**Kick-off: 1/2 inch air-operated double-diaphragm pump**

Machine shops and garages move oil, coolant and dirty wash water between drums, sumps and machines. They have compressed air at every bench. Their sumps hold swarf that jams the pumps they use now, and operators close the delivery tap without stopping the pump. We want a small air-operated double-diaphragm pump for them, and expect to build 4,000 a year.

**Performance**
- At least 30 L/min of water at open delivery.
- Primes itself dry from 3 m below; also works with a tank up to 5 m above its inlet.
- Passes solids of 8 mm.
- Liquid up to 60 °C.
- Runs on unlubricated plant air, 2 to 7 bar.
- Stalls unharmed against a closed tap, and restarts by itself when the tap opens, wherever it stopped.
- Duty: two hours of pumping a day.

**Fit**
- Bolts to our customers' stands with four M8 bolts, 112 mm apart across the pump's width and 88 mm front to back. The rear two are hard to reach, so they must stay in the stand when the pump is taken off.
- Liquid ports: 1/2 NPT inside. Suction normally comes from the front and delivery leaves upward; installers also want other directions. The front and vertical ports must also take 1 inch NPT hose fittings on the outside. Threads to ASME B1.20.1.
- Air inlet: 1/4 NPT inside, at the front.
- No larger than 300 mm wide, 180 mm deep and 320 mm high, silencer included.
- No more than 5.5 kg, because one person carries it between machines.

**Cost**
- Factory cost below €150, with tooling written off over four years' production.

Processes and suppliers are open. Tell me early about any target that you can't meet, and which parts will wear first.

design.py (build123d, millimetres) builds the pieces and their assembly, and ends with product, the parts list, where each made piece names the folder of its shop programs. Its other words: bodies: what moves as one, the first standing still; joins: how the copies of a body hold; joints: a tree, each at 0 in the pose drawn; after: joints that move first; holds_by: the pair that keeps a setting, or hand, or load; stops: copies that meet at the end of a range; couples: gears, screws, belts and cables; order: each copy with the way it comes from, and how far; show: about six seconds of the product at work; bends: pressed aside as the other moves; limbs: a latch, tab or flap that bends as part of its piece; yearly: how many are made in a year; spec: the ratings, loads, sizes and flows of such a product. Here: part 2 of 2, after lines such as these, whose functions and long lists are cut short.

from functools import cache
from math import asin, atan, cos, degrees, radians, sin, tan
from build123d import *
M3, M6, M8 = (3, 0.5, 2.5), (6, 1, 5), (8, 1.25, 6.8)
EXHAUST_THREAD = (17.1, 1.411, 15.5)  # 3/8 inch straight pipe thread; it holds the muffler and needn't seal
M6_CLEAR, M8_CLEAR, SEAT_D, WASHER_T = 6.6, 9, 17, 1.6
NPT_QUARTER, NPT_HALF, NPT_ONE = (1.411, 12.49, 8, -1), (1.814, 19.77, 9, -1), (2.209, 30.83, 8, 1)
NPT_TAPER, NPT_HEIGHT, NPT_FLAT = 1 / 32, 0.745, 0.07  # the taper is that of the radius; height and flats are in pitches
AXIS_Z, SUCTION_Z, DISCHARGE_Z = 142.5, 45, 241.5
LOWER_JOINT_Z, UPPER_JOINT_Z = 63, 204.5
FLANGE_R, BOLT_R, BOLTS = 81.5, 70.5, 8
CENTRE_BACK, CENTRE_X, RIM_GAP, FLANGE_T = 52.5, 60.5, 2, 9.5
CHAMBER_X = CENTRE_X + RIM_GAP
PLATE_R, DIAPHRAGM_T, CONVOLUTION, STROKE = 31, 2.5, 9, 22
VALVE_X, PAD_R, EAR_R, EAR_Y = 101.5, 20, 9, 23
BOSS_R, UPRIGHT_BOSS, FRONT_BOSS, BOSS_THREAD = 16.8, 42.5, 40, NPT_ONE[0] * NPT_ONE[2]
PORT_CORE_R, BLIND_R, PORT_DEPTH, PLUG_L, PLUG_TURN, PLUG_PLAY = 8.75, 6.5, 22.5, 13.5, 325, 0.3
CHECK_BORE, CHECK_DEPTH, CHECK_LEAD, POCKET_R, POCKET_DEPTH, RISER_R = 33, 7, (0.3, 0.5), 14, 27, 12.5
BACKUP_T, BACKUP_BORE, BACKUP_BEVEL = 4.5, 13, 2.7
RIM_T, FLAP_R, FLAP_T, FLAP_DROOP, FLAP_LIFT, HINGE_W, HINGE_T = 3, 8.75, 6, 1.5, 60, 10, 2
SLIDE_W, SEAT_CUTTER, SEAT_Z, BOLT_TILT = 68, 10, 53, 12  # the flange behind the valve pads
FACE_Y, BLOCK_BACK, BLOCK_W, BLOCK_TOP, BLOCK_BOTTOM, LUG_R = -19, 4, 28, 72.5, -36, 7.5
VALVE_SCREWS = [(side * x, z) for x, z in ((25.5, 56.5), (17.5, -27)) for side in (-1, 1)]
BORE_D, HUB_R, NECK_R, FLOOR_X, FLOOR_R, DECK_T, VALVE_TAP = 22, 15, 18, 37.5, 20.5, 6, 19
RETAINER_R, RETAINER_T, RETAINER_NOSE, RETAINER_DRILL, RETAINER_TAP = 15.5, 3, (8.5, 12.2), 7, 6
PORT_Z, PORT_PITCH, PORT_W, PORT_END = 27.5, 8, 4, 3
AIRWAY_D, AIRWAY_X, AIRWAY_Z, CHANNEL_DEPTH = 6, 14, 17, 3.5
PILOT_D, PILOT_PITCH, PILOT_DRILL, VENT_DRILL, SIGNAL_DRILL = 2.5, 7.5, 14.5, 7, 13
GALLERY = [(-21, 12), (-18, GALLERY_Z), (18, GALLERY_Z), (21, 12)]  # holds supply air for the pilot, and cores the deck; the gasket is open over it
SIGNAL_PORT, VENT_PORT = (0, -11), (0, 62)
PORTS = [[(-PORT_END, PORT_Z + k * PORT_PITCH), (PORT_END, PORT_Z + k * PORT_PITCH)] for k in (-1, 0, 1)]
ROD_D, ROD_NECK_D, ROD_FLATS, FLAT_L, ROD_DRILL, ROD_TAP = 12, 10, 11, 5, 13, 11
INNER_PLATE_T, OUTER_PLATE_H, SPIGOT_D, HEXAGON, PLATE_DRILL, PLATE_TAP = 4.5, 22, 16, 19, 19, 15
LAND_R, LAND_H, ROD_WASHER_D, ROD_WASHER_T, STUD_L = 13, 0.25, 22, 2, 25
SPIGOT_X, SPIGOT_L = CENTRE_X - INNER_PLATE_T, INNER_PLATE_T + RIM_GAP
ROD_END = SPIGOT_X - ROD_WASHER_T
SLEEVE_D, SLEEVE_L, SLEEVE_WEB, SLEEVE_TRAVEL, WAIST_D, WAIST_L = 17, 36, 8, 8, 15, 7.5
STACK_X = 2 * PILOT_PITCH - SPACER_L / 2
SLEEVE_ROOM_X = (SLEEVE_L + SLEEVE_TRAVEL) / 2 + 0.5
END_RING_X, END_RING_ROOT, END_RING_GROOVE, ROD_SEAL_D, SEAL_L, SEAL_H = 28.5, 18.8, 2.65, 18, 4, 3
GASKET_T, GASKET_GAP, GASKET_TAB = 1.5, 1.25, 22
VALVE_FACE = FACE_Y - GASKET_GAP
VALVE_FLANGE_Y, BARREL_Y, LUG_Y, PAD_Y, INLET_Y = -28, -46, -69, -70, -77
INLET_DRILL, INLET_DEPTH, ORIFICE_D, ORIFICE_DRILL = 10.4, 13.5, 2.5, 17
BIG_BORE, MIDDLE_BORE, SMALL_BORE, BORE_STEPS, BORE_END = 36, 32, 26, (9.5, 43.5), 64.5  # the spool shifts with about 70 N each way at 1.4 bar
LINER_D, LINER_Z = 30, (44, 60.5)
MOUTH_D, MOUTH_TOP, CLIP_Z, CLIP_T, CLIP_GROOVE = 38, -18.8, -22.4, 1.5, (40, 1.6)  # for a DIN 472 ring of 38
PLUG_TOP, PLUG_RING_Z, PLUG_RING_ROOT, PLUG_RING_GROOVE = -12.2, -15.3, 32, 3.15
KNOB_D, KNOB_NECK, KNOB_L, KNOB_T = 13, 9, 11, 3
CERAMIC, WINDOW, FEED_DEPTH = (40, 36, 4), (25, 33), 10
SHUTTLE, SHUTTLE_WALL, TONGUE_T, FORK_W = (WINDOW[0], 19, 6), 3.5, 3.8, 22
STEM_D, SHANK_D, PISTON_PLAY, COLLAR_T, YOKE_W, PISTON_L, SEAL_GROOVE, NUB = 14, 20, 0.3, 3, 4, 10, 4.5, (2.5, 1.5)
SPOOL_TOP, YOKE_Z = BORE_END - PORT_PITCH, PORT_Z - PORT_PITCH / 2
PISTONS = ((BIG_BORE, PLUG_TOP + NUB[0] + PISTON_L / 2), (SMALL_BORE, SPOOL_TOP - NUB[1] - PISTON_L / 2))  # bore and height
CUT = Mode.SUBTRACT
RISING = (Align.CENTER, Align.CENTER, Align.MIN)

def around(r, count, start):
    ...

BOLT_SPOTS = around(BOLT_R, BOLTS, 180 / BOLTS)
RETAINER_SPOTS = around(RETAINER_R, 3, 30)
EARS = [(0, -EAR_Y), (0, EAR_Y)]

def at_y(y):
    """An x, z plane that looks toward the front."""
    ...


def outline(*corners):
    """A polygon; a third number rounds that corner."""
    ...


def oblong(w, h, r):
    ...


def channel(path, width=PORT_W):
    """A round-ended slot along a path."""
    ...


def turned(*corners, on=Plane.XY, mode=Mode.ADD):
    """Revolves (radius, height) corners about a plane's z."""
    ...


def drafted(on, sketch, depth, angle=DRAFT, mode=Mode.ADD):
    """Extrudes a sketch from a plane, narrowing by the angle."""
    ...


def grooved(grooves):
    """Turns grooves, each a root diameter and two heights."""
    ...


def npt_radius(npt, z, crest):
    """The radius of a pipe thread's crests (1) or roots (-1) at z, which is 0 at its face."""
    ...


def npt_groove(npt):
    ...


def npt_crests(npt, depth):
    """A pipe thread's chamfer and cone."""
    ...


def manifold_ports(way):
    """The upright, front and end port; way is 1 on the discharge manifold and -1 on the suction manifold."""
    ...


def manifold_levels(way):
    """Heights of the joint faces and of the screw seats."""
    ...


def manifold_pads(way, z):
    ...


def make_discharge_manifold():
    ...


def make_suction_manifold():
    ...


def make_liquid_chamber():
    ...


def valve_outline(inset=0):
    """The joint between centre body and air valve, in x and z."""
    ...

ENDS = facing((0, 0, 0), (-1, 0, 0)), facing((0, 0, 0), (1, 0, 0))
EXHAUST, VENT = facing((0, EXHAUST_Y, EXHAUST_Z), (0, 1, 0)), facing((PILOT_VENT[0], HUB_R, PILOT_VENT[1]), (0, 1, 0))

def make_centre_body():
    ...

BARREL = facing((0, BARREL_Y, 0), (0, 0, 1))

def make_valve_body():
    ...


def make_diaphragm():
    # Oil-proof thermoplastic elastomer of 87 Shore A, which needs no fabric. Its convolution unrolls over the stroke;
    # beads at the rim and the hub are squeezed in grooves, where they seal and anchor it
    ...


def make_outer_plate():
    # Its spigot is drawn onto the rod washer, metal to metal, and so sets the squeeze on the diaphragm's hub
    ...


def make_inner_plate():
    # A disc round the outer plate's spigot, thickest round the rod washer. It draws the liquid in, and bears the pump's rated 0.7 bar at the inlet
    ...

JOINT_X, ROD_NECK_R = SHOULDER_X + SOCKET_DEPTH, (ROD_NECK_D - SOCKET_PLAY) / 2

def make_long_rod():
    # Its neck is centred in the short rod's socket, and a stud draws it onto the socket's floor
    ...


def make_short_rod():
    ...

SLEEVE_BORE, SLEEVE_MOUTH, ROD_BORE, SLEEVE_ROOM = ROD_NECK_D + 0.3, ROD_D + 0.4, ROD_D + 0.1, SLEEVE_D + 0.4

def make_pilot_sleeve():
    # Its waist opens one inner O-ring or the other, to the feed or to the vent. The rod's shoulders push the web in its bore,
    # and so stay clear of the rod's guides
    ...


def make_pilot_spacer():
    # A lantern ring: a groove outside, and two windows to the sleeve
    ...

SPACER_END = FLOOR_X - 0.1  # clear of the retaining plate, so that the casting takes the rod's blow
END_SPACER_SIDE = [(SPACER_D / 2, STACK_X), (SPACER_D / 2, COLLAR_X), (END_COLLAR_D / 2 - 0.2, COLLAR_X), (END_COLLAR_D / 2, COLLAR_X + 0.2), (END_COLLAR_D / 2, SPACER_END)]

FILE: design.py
def make_end_spacer():
    # It guides the rod; its collar seats in the centre body, and keeps the air room's pressure off the pilot's O-rings
    with BuildPart() as part:
        turned((SLEEVE_ROOM / 2, STACK_X), *END_SPACER_SIDE, (ROD_SEAL_D / 2, SPACER_END), (ROD_SEAL_D / 2, FLOOR_X - SEAL_GROOVE), (ROD_BORE / 2, FLOOR_X - SEAL_GROOVE),
               (ROD_BORE / 2, SLEEVE_ROOM_X), (SLEEVE_ROOM / 2, SLEEVE_ROOM_X))
        grooved([(END_RING_ROOT, END_RING_X - END_RING_GROOVE / 2, END_RING_X + END_RING_GROOVE / 2)])
    return part.part

def make_retaining_plate():
    # Its steel nose is the rod's last stop; the pilot reverses the air 3 before it
    nose, bore, (inner, outer) = ROD_END - STROKE / 2 - FLOOR_X, ROD_D / 2 + 0.5, RETAINER_NOSE
    with BuildPart() as part:
        turned((bore, 0), (FLOOR_R - 1, 0), (FLOOR_R - 1, RETAINER_T), (outer, RETAINER_T), (outer, nose), (inner, nose), (bore, nose - 0.3))
        with Locations(*around(AIRWAY_Z + 1.5, 3, 90)):  # one of these uncovers the airway
            Hole(AIRWAY_D / 2 + 1)
        with Locations(*RETAINER_SPOTS):
            Hole(M3[0] / 2 + 0.2)
    return part.part


SPOOL_LANDS = [(bore - PISTON_PLAY) / 2 for bore, _ in PISTONS]
SPOOL_SIDE = [(STEM_D / 2, SPOOL_TOP), *[corner for land, (_, z), r in zip(SPOOL_LANDS[::-1], PISTONS[::-1], (STEM_D / 2, SPOOL_LANDS[1]))
                                         for corner in ((r, z + PISTON_L / 2), (land - 0.5, z + PISTON_L / 2), (land, z + PISTON_L / 2 - 0.5))], (SPOOL_LANDS[0], PLUG_TOP)]
SPOOL_GROOVES = [  # root diameter, from and to, from the small end down
    (SMALL_BORE - 2 * SEAL_H, PISTONS[1][1] + SEAL_GROOVE / 2, PISTONS[1][1] - SEAL_GROOVE / 2),
    (SHANK_D, PISTONS[1][1] - PISTON_L / 2, YOKE_Z + YOKE_W / 2 + COLLAR_T),
    (STEM_D, YOKE_Z + YOKE_W / 2, YOKE_Z - YOKE_W / 2),
    (SHANK_D, YOKE_Z - YOKE_W / 2 - COLLAR_T, PISTONS[0][1] + PISTON_L / 2),
    (BIG_BORE - 2 * SEAL_H, PISTONS[0][1] + SEAL_GROOVE / 2, PISTONS[0][1] - SEAL_GROOVE / 2),
    (STEM_D, PISTONS[0][1] - PISTON_L / 2, PLUG_TOP)]


def make_spool():
    # Two unequal pistons, with the shuttle's yoke between them; beside the yoke it is too thick for the fork
    with BuildPart() as part:
        turned((0, SPOOL_TOP), *SPOOL_SIDE, (0, PLUG_TOP))
        grooved(SPOOL_GROOVES)
    return part.part


LINER_SIDE = [(LINER_D / 2 - 0.02, LINER_Z[0]), (LINER_D / 2 - 0.02, LINER_Z[1] - 0.3), (LINER_D / 2 - 0.32, LINER_Z[1])]
LINER_BORE = [(SMALL_BORE / 2 + 0.8, LINER_Z[0]), (SMALL_BORE / 2, LINER_Z[0] + 3), (SMALL_BORE / 2, LINER_Z[1])]


def make_spool_liner():
    # The small piston's bore, which a die casting is too thick to give. Air presses it onto a shoulder, and retaining compound seals it
    with BuildPart() as part:
        turned(*LINER_SIDE, *LINER_BORE[::-1])
    return part.part


def make_shuttle():
    # A hollow slide that joins two ports; its fork stands in the spool's yoke
    w, length, h = SHUTTLE
    axis = VALVE_FACE - CERAMIC[2] - BARREL_Y
    with BuildPart() as part:
        drafted(Plane.XY.offset(h - 1), oblong(FORK_W, TONGUE_T, 1), axis - h + 1, 0.5)
        with Locations(Plane.XZ), Locations((0, axis + 0.5)):
            Hole(STEM_D / 2 + 1.1)
        drafted(Plane.XY, oblong(w, length, 2), h)
        drafted(Plane.XY, oblong(w - 2 * SHUTTLE_WALL, length - 2 * SHUTTLE_WALL, 2), h - 2.5, mode=CUT)
    return part.part


PLUG_R, PLUG_HEAD_R, PLUG_FACE = BIG_BORE / 2 - 0.05, MOUTH_D / 2 - 0.05, CLIP_Z + CLIP_T
PLUG_BOTTOM = PLUG_FACE - KNOB_L
PLUG_SIDE = [(PLUG_R - 0.3, PLUG_TOP), (PLUG_R, PLUG_TOP - 0.6), (PLUG_R, MOUTH_TOP - 0.1), (PLUG_HEAD_R - 0.2, MOUTH_TOP - 0.1), (PLUG_HEAD_R, MOUTH_TOP - 0.3), (PLUG_HEAD_R, PLUG_BOTTOM)]
PLUG_GROOVES = [(PLUG_RING_ROOT, PLUG_RING_Z + PLUG_RING_GROOVE / 2, PLUG_RING_Z - PLUG_RING_GROOVE / 2), (KNOB_NECK, PLUG_FACE, PLUG_BOTTOM + KNOB_T), (KNOB_D, PLUG_BOTTOM + KNOB_T, PLUG_BOTTOM)]


def make_valve_plug():
    # Its head lies between the bore's shoulder and a retaining ring; pliers draw it out by the knob
    with BuildPart() as part:
        turned((0, PLUG_TOP), *PLUG_SIDE, (0, PLUG_BOTTOM))
        grooved(PLUG_GROOVES)
    return part.part


GASKET_HOLES = [(spot, M6_CLEAR) for spot in VALVE_SCREWS] + [(spot, PORT_W) for spot in (SIGNAL_PORT, VENT_PORT)]


def gasket_outline():
    """It follows the joint, and shows at the top as a short tab."""
    with BuildSketch() as sketch:
        add(valve_outline(0.3))
        with Locations((-BLOCK_W, BLOCK_TOP), (BLOCK_W, BLOCK_TOP)):
            add(oblong(2 * BLOCK_W - GASKET_TAB, 8, 1), mode=CUT)
    return sketch.sketch


def make_valve_gasket():
    # Its openings are symmetric, so that it works either way round
    with BuildPart() as part:
        with BuildSketch():
            add(gasket_outline())
            for spot, d in GASKET_HOLES:
                with Locations(spot):
                    Circle(d / 2, mode=CUT)
            add([channel(path) for path in (*PORTS, GALLERY)], mode=CUT)
        extrude(amount=GASKET_T)
    return part.part


RIM_Z = (CHECK_DEPTH - BACKUP_T) / 2
HINGE = Axis((-(POCKET_R + FLAP_R) / 2, 0, RIM_Z), (0, -1, 0))
JOINTS = [Rot(0, 0, turn) * Pos(-VALVE_X, 0, z) for z in (LOWER_JOINT_Z, UPPER_JOINT_Z) for turn in (0, 180)]
FLAP_HINGES = [HINGE.located(joint * Pos(0, 0, BACKUP_T)) for joint in JOINTS]

def make_check_valve():
    # A rubber flap on a thin hinge in a rim. It is moulded drooping, so that it presses on its backup at rest; flow from below lifts it
    rim, low, high = CHECK_BORE / 2 + 0.3, RIM_Z - RIM_T / 2, RIM_Z + RIM_T / 2
    with BuildPart() as flap:
        turned((0, 0), (FLAP_R, 0, 0.5), (FLAP_R, FLAP_T / 2, 1), (FLAP_R - FLAP_T / 2, FLAP_T, 2), (0, FLAP_T))
    with BuildPart() as part:
        turned((POCKET_R, low), (rim, low), (rim, high, 0.8), (POCKET_R, high))
        with Locations(HINGE.position):
            Box(POCKET_R - FLAP_R + 4, HINGE_W, HINGE_T)
        add(flap.part.rotate(HINGE, -FLAP_DROOP))
    return part.part


BACKUP_R = CHECK_BORE / 2 - 0.15

BACKUP_SIDE = [(BACKUP_R, BACKUP_T), (BACKUP_R, BACKUP_BEVEL), (BACKUP_R - BACKUP_BEVEL, 0)]
BACKUP_EDGE = [(BACKUP_BORE / 2 + 0.4, BACKUP_T), (BACKUP_BORE / 2, BACKUP_T - 0.4)]


def make_valve_backup():
    # The flap's seat. Its bevel presses the O-ring into the corner of bore and joint face, so that it seals on both castings
    with BuildPart() as part:
        turned((BACKUP_BORE / 2, 0), *BACKUP_EDGE[::-1], *BACKUP_SIDE)
    return part.part


# Bought parts

def hexagon(across_flats):
    return outline(*around(across_flats / 2 / cos(radians(30)), 6, 0))


def hex_body(across_flats, height):
    r = across_flats / 2
    with BuildPart() as part:
        extrude(hexagon(across_flats), height)
        turned((0, 0), (1.16 * r, 0), (1.16 * r, height - 0.1 * r), (0.95 * r, height), (0, height), mode=Mode.INTERSECT)
    return part.part


def make_hex_screw(d, length, across_flats, head):
    with BuildPart() as part:
        add(hex_body(across_flats, head))
        turned((0, 0), (d / 2, 0), (d / 2, 0.6 - length), (d / 2 - 0.6, -length), (0, -length))
    return part.part


def make_flange_nut():
    with BuildPart() as part:
        add(hex_body(13, 8))
        turned((0, 0), (8.95, 0), (8.95, 1.2), (6, 2.6), (0, 2.6))
        Hole(M8[0] / 2)
    return part.part


def make_pan_screw():
    with BuildPart() as part:
        turned((0, -8), (1.15, -8), (1.5, -7.65), (1.5, 0), (2.8, 0), (2.8, 2.4, 1.3), (0, 2.4))
        with Locations((0, 0, 1)), PolarLocations(0, 2, angular_range=180):
            Box(3, 0.6, 2, align=RISING, mode=CUT)
    return part.part


def make_stud():
    with BuildPart() as part:
        turned((0, 0), (M6[0] / 2, 0), (M6[0] / 2, 0.6 - STUD_L), (M6[0] / 2 - 0.6, -STUD_L), (0, -STUD_L))
    return part.part


def make_washer(bore, outside, thick=WASHER_T, split_gap=0):
    with BuildPart() as part:
        turned((bore / 2, 0), (outside / 2, 0), (outside / 2, thick, 0.4), (bore / 2, thick))
        if split_gap:
            Box(split_gap, outside, 2 * thick, align=(Align.CENTER, Align.MIN, Align.MIN), mode=CUT)
    return part.part


def make_o_ring(bore, cord):
    with BuildPart() as part:
        Torus((bore + cord) / 2, cord / 2)
    return part.part


def make_lip_seal(outside):
    """A U-cup that is open toward +z."""
    outer, inner, top = outside / 2, outside / 2 - SEAL_H, SEAL_L / 2
    with BuildPart() as part:
        turned((inner + 0.1, -top), (outer - 0.1, -top), (outer + 0.25, top), (outer - 0.8, top), (outer - SEAL_H / 2, 0), (inner + 0.8, top), (inner - 0.25, top))
    return part.part


def make_ceramic_plate():
    with BuildPart() as part:
        with BuildSketch():
            add(Pos(0, PORT_Z) * oblong(*CERAMIC[:2], 2.5))
            add([channel(port) for port in PORTS], mode=CUT)
        extrude(amount=CERAMIC[2])
    return part.part


def make_retaining_ring():
    outer = CLIP_GROOVE[0] / 2
    with BuildPart() as part:
        with BuildSketch():
            Circle(outer)
            with Locations((0, -0.9)):
                Circle(outer - 2.8, mode=CUT)
            with PolarLocations(outer - 3.1, 2, -108, 72):
                Circle(2.9)
                Circle(1.25, mode=CUT)
            Rectangle(5, outer + 1, align=(Align.CENTER, Align.MAX), mode=CUT)
        extrude(amount=CLIP_T)
    return part.part


def make_pipe_plug():
    npt = NPT_HALF[0], NPT_HALF[1] - PLUG_L * 2 * NPT_TAPER - PLUG_PLAY, 8, 1
    with BuildPart() as part:
        turned((0, 0), *npt_crests(npt, PLUG_L - 1), (npt_radius(npt, -PLUG_L, 1) - 1, -PLUG_L), (0, -PLUG_L))
        add(npt_groove(npt), mode=CUT)
        with Locations(Pos(0, 0, -PLUG_L) * Rot(180, 0, 0)):
            drafted(Plane.XY.offset(-7), hexagon(9.5), 7, -0.5, CUT)
            turned((0, 0), (5.9, 0), (0, -5.9), mode=CUT)
    return part.part


def make_muffler():
    # A porous plastic cup on a 3/8 NPT nipple
    r = EXHAUST_THREAD[0] / 2
    with BuildPart() as part:
        extrude(hexagon(22), 7)
        turned((0, -10), (r - 1, -10), (r, -9), (r, 7), (11, 7), (11, 42, 3), (0, 42))
        turned((0, -10), (5, -10), (5, 7), (8, 9), (8, 38), (0, 38), mode=CUT)
    return part.part


if __name__ == "__main__":
    middle = Pos(0, 0, AXIS_Z)
    ends = [middle * end.location for end in ENDS]  # left and right, with z along the rod, outward
    barrel, valve_face = middle * BARREL.location, middle * at_y(VALVE_FACE).location
    suction, discharge = Pos(0, 0, SUCTION_Z), Pos(0, 0, DISCHARGE_Z)
    flip = Rot(180, 0, 0)
    outer, inner = Pos(0, 0, CHAMBER_X + FLANGE_T), Pos(0, 0, CENTRE_BACK) * flip
    heads = [end * Pos(y, z) * (inner if z < -BOLT_R / 2 else outer) for end in ends for y, z in BOLT_SPOTS]  # the lowest two are turned round
    nuts = [end * Pos(y, z) * (outer if z < -BOLT_R / 2 else inner) for end in ends for y, z in BOLT_SPOTS]
    manifold_seats = [place * pad.location * Pos(*ear) for place, way in ((suction, -1), (discharge, 1)) for pad in manifold_pads(way, manifold_levels(way)[1]) for ear in EARS]
    valve_seats = [middle * at_y(LUG_Y).location * Pos(*spot) for spot in VALVE_SCREWS]
    spare_ports = [discharge * port.location for port in manifold_ports(1)[1:]] + [suction * port.location for port in manifold_ports(-1)[::2]]
    on_washer = Pos(0, 0, WASHER_T)
    chamber, diaphragm, outer_plate, inner_plate = make_liquid_chamber(), make_diaphragm(), make_outer_plate(), make_inner_plate()
    spacer, end_spacer, retainer, check_valve, backup = make_pilot_spacer(), make_end_spacer(), make_retaining_plate(), make_check_valve(), make_valve_backup()
    flange_bolt, manifold_screw, valve_screw = make_hex_screw(8, 35, 13, 5.3), make_hex_screw(6, 45, 10, 4), make_hex_screw(6, 70, 10, 4)
    wide_washer, washer, rod_washer, lock_washer = make_washer(9.5, 22), make_washer(7.1, 16), make_washer(6.6, ROD_WASHER_D, ROD_WASHER_T), make_washer(6.1, 11.8, split_gap=0.8)
    nut, pan_screw, stud = make_flange_nut(), make_pan_screw(), make_stud()
    seat_ring, pilot_ring, end_ring, rod_seal, pipe_plug = make_o_ring(29.5, 2), make_o_ring(16.5, 3), make_o_ring(18.5, 2), make_lip_seal(ROD_SEAL_D), make_pipe_plug()
    assembly = Compound(children=[
        middle * make_centre_body(),  # Centre body-1
        *[middle * Rot(0, 0, turn) * Pos(CHAMBER_X, 0, 0) * chamber for turn in (180, 0)],  # Liquid chamber
        suction * make_suction_manifold(),  # Suction manifold-1
        discharge * make_discharge_manifold(),  # Discharge manifold-1
        *[end * Pos(0, 0, CENTRE_X + RIM_GAP / 2) * diaphragm for end in ends],  # Diaphragm
        *[end * Pos(0, 0, SPIGOT_X) * outer_plate for end in ends],  # Outer plate
        *[end * Pos(0, 0, CENTRE_X) * flip * inner_plate for end in ends],  # Inner plate
        *[end * Pos(0, 0, ROD_END) * rod_washer for end in ends],  # Rod washer
        *[end * Pos(0, 0, SPIGOT_X + PLATE_TAP - 1.5) * stud for end in ends],  # Stud
        ends[0] * Pos(0, 0, JOINT_X + STUD_L / 2) * stud,  # Stud-3
        ends[1] * make_long_rod(),  # Long rod-1
        ends[0] * make_short_rod(),  # Short rod-1
        ends[1] * Pos(0, 0, -SLEEVE_TRAVEL / 2) * make_pilot_sleeve(),  # Pilot sleeve-1
        *[ends[1] * Pos(0, 0, k * PILOT_PITCH) * spacer for k in (-1, 0, 1)],  # Pilot spacer
        *[ends[1] * Pos(0, 0, (k - 1.5) * PILOT_PITCH) * pilot_ring for k in range(4)],  # Pilot O-ring
        *[end * end_spacer for end in ends],  # End spacer
        *[end * Pos(0, 0, END_RING_X) * end_ring for end in ends],  # End spacer O-ring
        *[end * Pos(0, 0, FLOOR_X - SEAL_GROOVE + SEAL_L / 2) * rod_seal for end in ends],  # Rod lip seal
        *[end * Pos(0, 0, FLOOR_X) * retainer for end in ends],  # Retaining plate
        *[end * Pos(*spot, FLOOR_X + RETAINER_T) * pan_screw for end in ends for spot in RETAINER_SPOTS],  # Retainer screw
        middle * make_valve_body(),  # Valve body-1
        barrel * make_spool_liner(),  # Spool liner-1
        barrel * make_spool(),  # Spool-1
        barrel * Pos(0, 0, PISTONS[0][1]) * make_lip_seal(BIG_BORE),  # Large spool seal-1
        barrel * Pos(0, 0, PISTONS[1][1]) * flip * make_lip_seal(SMALL_BORE),  # Small spool seal-1
        barrel * make_valve_plug(),  # Valve plug-1
        barrel * Pos(0, 0, PLUG_RING_Z) * make_o_ring(31.5, 2.5),  # Plug O-ring-1
        barrel * Pos(0, 0, CLIP_Z) * make_retaining_ring(),  # Retaining ring-1
        valve_face * Pos(0, YOKE_Z, CERAMIC[2]) * make_shuttle(),  # Shuttle-1
        valve_face * make_ceramic_plate(),  # Shuttle plate-1
        valve_face * Pos(0, 0, -(GASKET_GAP + GASKET_T) / 2) * make_valve_gasket(),  # Valve gasket-1
        middle * EXHAUST.location * make_muffler(),  # Muffler-1
        *[joint * backup for joint in JOINTS],  # Valve backup
        *[joint * Pos(0, 0, BACKUP_BEVEL * (1 - sin(radians(45)))) * seat_ring for joint in JOINTS],  # Seat O-ring
        *[joint * Pos(0, 0, BACKUP_T) * check_valve for joint in JOINTS],  # Check valve
        *[port * Pos(0, 0, -PLUG_L) * flip * Rot(0, 0, PLUG_TURN) * pipe_plug for port in spare_ports],  # Pipe plug
        *[head * wide_washer for head in heads],  # Flange washer
        *[head * on_washer * flange_bolt for head in heads],  # Flange bolt
        *[place * nut for place in nuts],  # Flange nut
        *[seat * washer for seat in manifold_seats + valve_seats],  # Washer
        *[seat * on_washer * manifold_screw for seat in manifold_seats],  # Manifold screw
        *[seat * on_washer * lock_washer for seat in valve_seats],  # Lock washer
        *[seat * on_washer * on_washer * valve_screw for seat in valve_seats],  # Valve screw
    ])


def copies(name, *numbers):
    return [f"{name}-{n}" for n in numbers]


def thread(size, male, start, end):
    return {"male": male, "d": size[0], "pitch": size[1], "from": list(start), "to": list(end)}


def made(name, material, finish, **more):
    return {name: {"folder": name.lower().replace(" ", "_"), "material": material, "finish": finish, **more}}


def bought(name, what, material, finish, **more):
    return {name: {"bought": what, "material": material, "finish": finish, **more}}


def put(names, way, travel, **more):
    return {"put": names, "from": way, "travel": travel, **more}


CAST, STEEL, RUBBER, ACETAL = ("aluminium A380", "cast aluminium"), ("stainless steel 304", "stainless steel"), ("rubber NBR", "black rubber"), ("acetal (POM)", "white plastic")
BAR, ROD = ("aluminium 6061-T6", "aluminium"), ("stainless steel 303", "stainless steel")
UP, DOWN, FRONT, BACK, LEFT, RIGHT = [0, 0, 1], [0, 0, -1], [0, -1, 0], [0, 1, 0], [-1, 0, 0], [1, 0, 0]
SIDES = ((1, LEFT), (2, RIGHT))
FLAPS = ("left suction flap", "right suction flap", "left delivery flap", "right delivery flap")
RIGHTWARD, LEFTWARD = ({name: FLAP_LIFT * (k in lifted) for k, name in enumerate(FLAPS)} for lifted in ((0, 3), (1, 2)))  # the flaps as the rod moves that way
SHUT = dict.fromkeys(FLAPS, 0)
LOST_MOTION = [-STROKE / 2, STROKE / 2 - SLEEVE_TRAVEL]


def end_steps(n, way):
    """One end of the pilot bore."""
    return [{"group": f"end {n}", "steps": [{"put": copies("End spacer", n)}, put(copies("End spacer O-ring", n), [-way[0], 0, 0], 20), put(copies("Rod lip seal", n), way, 10)]},
            put([f"@end {n}"], way, 55), put(copies("Retaining plate", n), way, 30), put(copies("Retainer screw", *range(3 * n - 2, 3 * n + 1)), way, 35)]


def valve_steps(*numbers):
    """Check valves go into their bores from below, where their rims and O-rings keep them."""
    return [put(copies(name, *numbers), DOWN, 20) for name in ("Check valve", "Valve backup", "Seat O-ring")]


def chamber_steps(n, way):
    """One liquid chamber and its bolts; the top two are tilted into it beforehand."""
    side, k = way[0], BOLTS * (n - 1)
    top, flanks, low, inward = (k + 2, k + 3), (k + 1, k + 4, k + 5, k + 8), (k + 6, k + 7), [-side, 0, 0]
    tilt = {"at": [side * (CHAMBER_X + FLANGE_T + WASHER_T), 0, AXIS_Z + BOLT_SPOTS[1][1] + 6.5], "axis": [0, -side, 0], "angle": BOLT_TILT}
    return [{"group": f"chamber {n}", "steps": [
                {"put": copies("Liquid chamber", n)}, put(copies("Flange washer", *top), UP, 40),
                put(copies("Flange bolt", *top), [side * cos(radians(BOLT_TILT)), 0, sin(radians(BOLT_TILT))], 80, turn=tilt)]},
            put([f"@chamber {n}"], way, 60),
            put(copies("Flange washer", *flanks), way, 60), put(copies("Flange bolt", *flanks), way, 60), put(copies("Flange nut", *top, *flanks), inward, 15),
            put(copies("Flange nut", *low), DOWN, 30), put(copies("Flange washer", *low), inward, 20), put(copies("Flange bolt", *low), inward, 40)]


product = {
    "name": "Air-operated double-diaphragm pump, 1/2 inch",
    "yearly": 4000,
    "pieces": {
        **made("Centre body", *CAST), **made("Liquid chamber", *CAST), **made("Suction manifold", *CAST), **made("Discharge manifold", *CAST),
        **made("Valve body", *CAST), **made("Outer plate", *CAST), **made("Valve backup", *BAR), **made("Valve plug", *BAR),
        **made("Spool liner", *BAR), **made("Long rod", *ROD), **made("Short rod", *ROD),
        **made("Diaphragm", "TPE", "black rubber"), **made("Check valve", *RUBBER), **made("Valve gasket", *RUBBER),
        **made("Spool", *ACETAL), **made("Shuttle", *ACETAL), **made("Pilot sleeve", *ACETAL), **made("End spacer", *ACETAL),
        **made("Inner plate", "PP-GF30", "black plastic"), **made("Pilot spacer", "PP", "white plastic"), **made("Retaining plate", *ROD),
        # A ceramics maker presses and laps this plate to the drawing; it is no catalogue part
        **bought("Shuttle plate", "lapped alumina valve plate 40 x 36 x 4", "ceramic", "white ceramic", grams=20),
        **bought("Muffler", "porous plastic muffler 3/8 NPT", "HDPE", "black plastic", grams=12, threads=[thread(EXHAUST_THREAD, True, (0, 0, 0), (0, 0, -10))]),
        **bought("Pipe plug", "hexagon socket pipe plug 1/2 NPT", *BAR, grams=10),
        **bought("Retaining ring", "retaining ring for bores DIN 472 38 x 1.5", "stainless spring steel 301", "stainless steel", flexible=True),
        **bought("Rod lip seal", "U-cup lip seal 12 x 18 x 4", *RUBBER), **bought("Large spool seal", "U-cup lip seal 30 x 36 x 4", *RUBBER), **bought("Small spool seal", "U-cup lip seal 20 x 26 x 4", *RUBBER),
        **bought("Seat O-ring", "ORING 29.5x2", *RUBBER), **bought("Pilot O-ring", "ORING 16.5x3", *RUBBER), **bought("End spacer O-ring", "ORING 18.5x2", *RUBBER), **bought("Plug O-ring", "ORING 31.5x2.5", *RUBBER),
        # Screws and studs are A2-70
        **bought("Flange bolt", "ISO4017 M8x35", *STEEL), **bought("Manifold screw", "ISO4017 M6x45", *STEEL), **bought("Valve screw", "ISO4017 M6x70", *STEEL),
        **bought("Retainer screw", "ISO7045 M3x8", *STEEL), **bought("Stud", "ROD M6x25", *STEEL),
        **bought("Flange nut", "serrated hexagon flange nut DIN 6923 M8", *STEEL, threads=[thread(M8, False, (0, 0, 0), (0, 0, 8))]),
        **bought("Flange washer", "USS washer 5/16 inch, 9.5 x 22 x 1.6", *STEEL), **bought("Washer", "SAE washer 1/4 inch, 7.1 x 16 x 1.6", *STEEL),
        **bought("Rod washer", "extra large washer ISO 7094, 6.6 x 22 x 2", *STEEL), **bought("Lock washer", "split lock washer DIN 127 M6", *STEEL)},
    "bodies": {
        "frame": ["Centre body-1"],
        "rod": ["Long rod-1", "Short rod-1", "Stud-3", *[copy for name in ("Stud", "Rod washer", "Inner plate", "Outer plate") for copy in copies(name, 1, 2)]],
        "sleeve": ["Pilot sleeve-1"],
        "spool": ["Spool-1", "Large spool seal-1", "Small spool seal-1"],
        "shuttle": ["Shuttle-1"]},
    # The check valves' rims are 0.6 tight, and the backups trap them too. Locking compound holds the studs and the retainer screws,
    # and sealant closes the pipe threads; these are left as bare threads
    "joins": [["Check valve-1", "Liquid chamber-1", "press"], ["Check valve-2", "Liquid chamber-2", "press"],
              ["Check valve-3", "Discharge manifold-1", "press"], ["Check valve-4", "Discharge manifold-1", "press"], ["Spool liner-1", "Valve body-1", "glue"]],
    # Air alone drives the rod and the spool. The rod's stroke of 22 is 14 of lost motion in the sleeve, which its O-rings hold, and 8 in which a shoulder takes the sleeve along.
    # Both are guided by the body; the rod's washers end the stroke on the retaining plates
    "joints": [
        {"name": "pilot", "type": "slide", "on": "frame", "moves": "sleeve", "at": [0, 0, AXIS_Z], "axis": RIGHT, "range": [0, SLEEVE_TRAVEL], "after": {"stroke": LOST_MOTION[1]}},
        {"name": "stroke", "type": "slide", "on": "sleeve", "moves": "rod", "at": [0, 0, AXIS_Z], "axis": RIGHT, "range": LOST_MOTION, "holds_by": "load"},
        {"name": "shift", "type": "slide", "on": "frame", "moves": "spool", "at": [0, BARREL_Y, AXIS_Z + PORT_Z], "axis": UP, "range": [0, PORT_PITCH], "holds_by": "load"},
        {"name": "ports", "type": "slide", "on": "frame", "moves": "shuttle", "at": [0, VALVE_FACE - CERAMIC[2], AXIS_Z + PORT_Z], "axis": UP, "range": [0, PORT_PITCH]}],
    "couples": [{"follows": "ports", "drive": "shift", "ratio": 1, "between": ["Shuttle-1", "Spool-1"]}],
    "limbs": [{"name": name, "of": f"Check valve-{k + 1}", "box": [[-FLAP_R - 0.3, -FLAP_R - 0.3, -1], [FLAP_R + 0.5, FLAP_R + 0.3, FLAP_T + 1]],
               "at": list(hinge.position), "axis": list(hinge.direction), "range": [0, FLAP_LIFT]} for k, (name, hinge) in enumerate(zip(FLAPS, FLAP_HINGES))],
    "stops": [
        {"joint": "stroke", "at": LOST_MOTION[0], "between": ["Rod washer-2", "Retaining plate-2"]}, {"joint": "stroke", "at": LOST_MOTION[1], "between": ["Short rod-1", "Pilot sleeve-1"]},
        {"joint": "pilot", "at": SLEEVE_TRAVEL, "between": ["Rod washer-1", "Retaining plate-1"]},
        {"joint": "shift", "at": 0, "between": ["Spool-1", "Valve plug-1"]}, {"joint": "shift", "at": PORT_PITCH, "between": ["Spool-1", "Valve body-1"]}],
    "bends": [[f"Diaphragm-{n}", f"{plate}-{n}"] for n in (1, 2) for plate in ("Outer plate", "Inner plate")],

    "order": [
        {"put": ["Centre body-1"]},
        put(["Pilot spacer-2"], RIGHT, 70), put(["Pilot O-ring-2"], LEFT, 70), put(["Pilot O-ring-3"], RIGHT, 70),
        put(["Pilot spacer-1"], LEFT, 70), put(["Pilot spacer-3"], RIGHT, 70), put(["Pilot O-ring-1"], LEFT, 70), put(["Pilot O-ring-4"], RIGHT, 70),
        *end_steps(1, LEFT),
        {"group": "rod", "steps": [{"put": ["Long rod-1"]}, put(["Stud-3"], LEFT, 20), put(["Pilot sleeve-1"], LEFT, 60), put(["Short rod-1"], LEFT, 40)]},
        put(["@rod"], RIGHT, 120), *end_steps(2, RIGHT),
        *[step for n, way in SIDES for step in (
            {"group": f"diaphragm {n}", "steps": [{"put": copies("Outer plate", n)}, *[put(copies(name, n), [-way[0], 0, 0], 20) for name in ("Diaphragm", "Inner plate")]]},
            put(copies("Stud", n), way, 35), put(copies("Rod washer", n), way, 35), put([f"@diaphragm {n}"], way, 35))],
        *[step for n, way in SIDES for step in chamber_steps(n, way)],
        {"group": "air valve", "steps": [
            {"put": ["Valve body-1"]}, put(["Spool liner-1"], DOWN, 100),
            {"group": "spool", "steps": [{"put": ["Spool-1"]}, put(["Large spool seal-1"], DOWN, 20), put(["Small spool seal-1"], UP, 20)]}, put(["@spool"], DOWN, 100),
            {"group": "plug", "steps": [{"put": ["Valve plug-1"]}, put(["Plug O-ring-1"], UP, 15)]}, put(["@plug"], DOWN, 30), put(["Retaining ring-1"], DOWN, 20),
            put(["Shuttle-1"], BACK, 25), put(["Shuttle plate-1"], BACK, 10), put(["Valve gasket-1"], BACK, 10)]},
        put(["@air valve"], FRONT, 70),
        put(copies("Washer", 9, 10, 11, 12), FRONT, 20), put(copies("Lock washer", 1, 2, 3, 4), FRONT, 20), put(copies("Valve screw", 1, 2, 3, 4), FRONT, 80),
        *valve_steps(1, 2), put(["Suction manifold-1"], DOWN, 40), put(copies("Washer", 1, 2, 3, 4), DOWN, 20), put(copies("Manifold screw", 1, 2, 3, 4), DOWN, 50),
        {"group": "discharge", "steps": [{"put": ["Discharge manifold-1"]}, *valve_steps(3, 4)]},
        put(["@discharge"], UP, 50), put(copies("Washer", 5, 6, 7, 8), UP, 20), put(copies("Manifold screw", 5, 6, 7, 8), UP, 50),
        *[put(copies("Pipe plug", n), way, 16, lead=NPT_HALF[0], at=[0, 0, z]) for n, way, z in ((1, FRONT, DISCHARGE_Z), (2, RIGHT, DISCHARGE_Z), (3, DOWN, SUCTION_Z), (4, RIGHT, SUCTION_Z))],
        put(["Muffler-1"], BACK, 20)],
    "show": [{"move": move, "seconds": seconds} for move, seconds in (
        (RIGHTWARD, 0.2), ({"stroke": LOST_MOTION[1]}, 0.3), ({"pilot": SLEEVE_TRAVEL}, 0.7), ({"shift": PORT_PITCH, **LEFTWARD}, 0.4),
        ({"stroke": LOST_MOTION[0]}, 1.3), ({"pilot": 0}, 0.7), ({"shift": 0, **RIGHTWARD}, 0.4), ({"stroke": 0}, 1), (SHUT, 0.2))],
    "spec": {"size": [262, 163, 284], "grams": 4700,
             "mates": [["Suction manifold-1", "1/2 NPT"], ["Discharge manifold-1", "1/2 NPT"], ["Valve body-1", "1/4 NPT"]],
             "loads": [{"in": copy, "bar": 8.3} for copy in ("Liquid chamber-1", "Liquid chamber-2", "Discharge manifold-1", "Centre body-1", "Valve body-1")]
                      + [{"in": "Suction manifold-1", "bar": 0.7}, {"on": "Retaining plate-1", "newtons": 4800, "way": RIGHT}],
             "flows": [{"of": "oil", "bar": 8.3, "in": [0, 5 - FRONT_BOSS, SUCTION_Z], "out": [0, 0, DISCHARGE_Z + UPRIGHT_BOSS - 5], "open": dict.fromkeys(FLAPS, FLAP_LIFT), "shut": SHUT, "bore": 9.5},
                       {"of": "air", "bar": 8.3, "in": [0, INLET_Y + 5, AXIS_Z + PORT_Z], "out": [FLOOR_X - 5, 0, AXIS_Z + AIRWAY_Z], "open": {"shift": 0}, "shut": {"shift": PORT_PITCH}, "bore": ORIFICE_D}]},
}
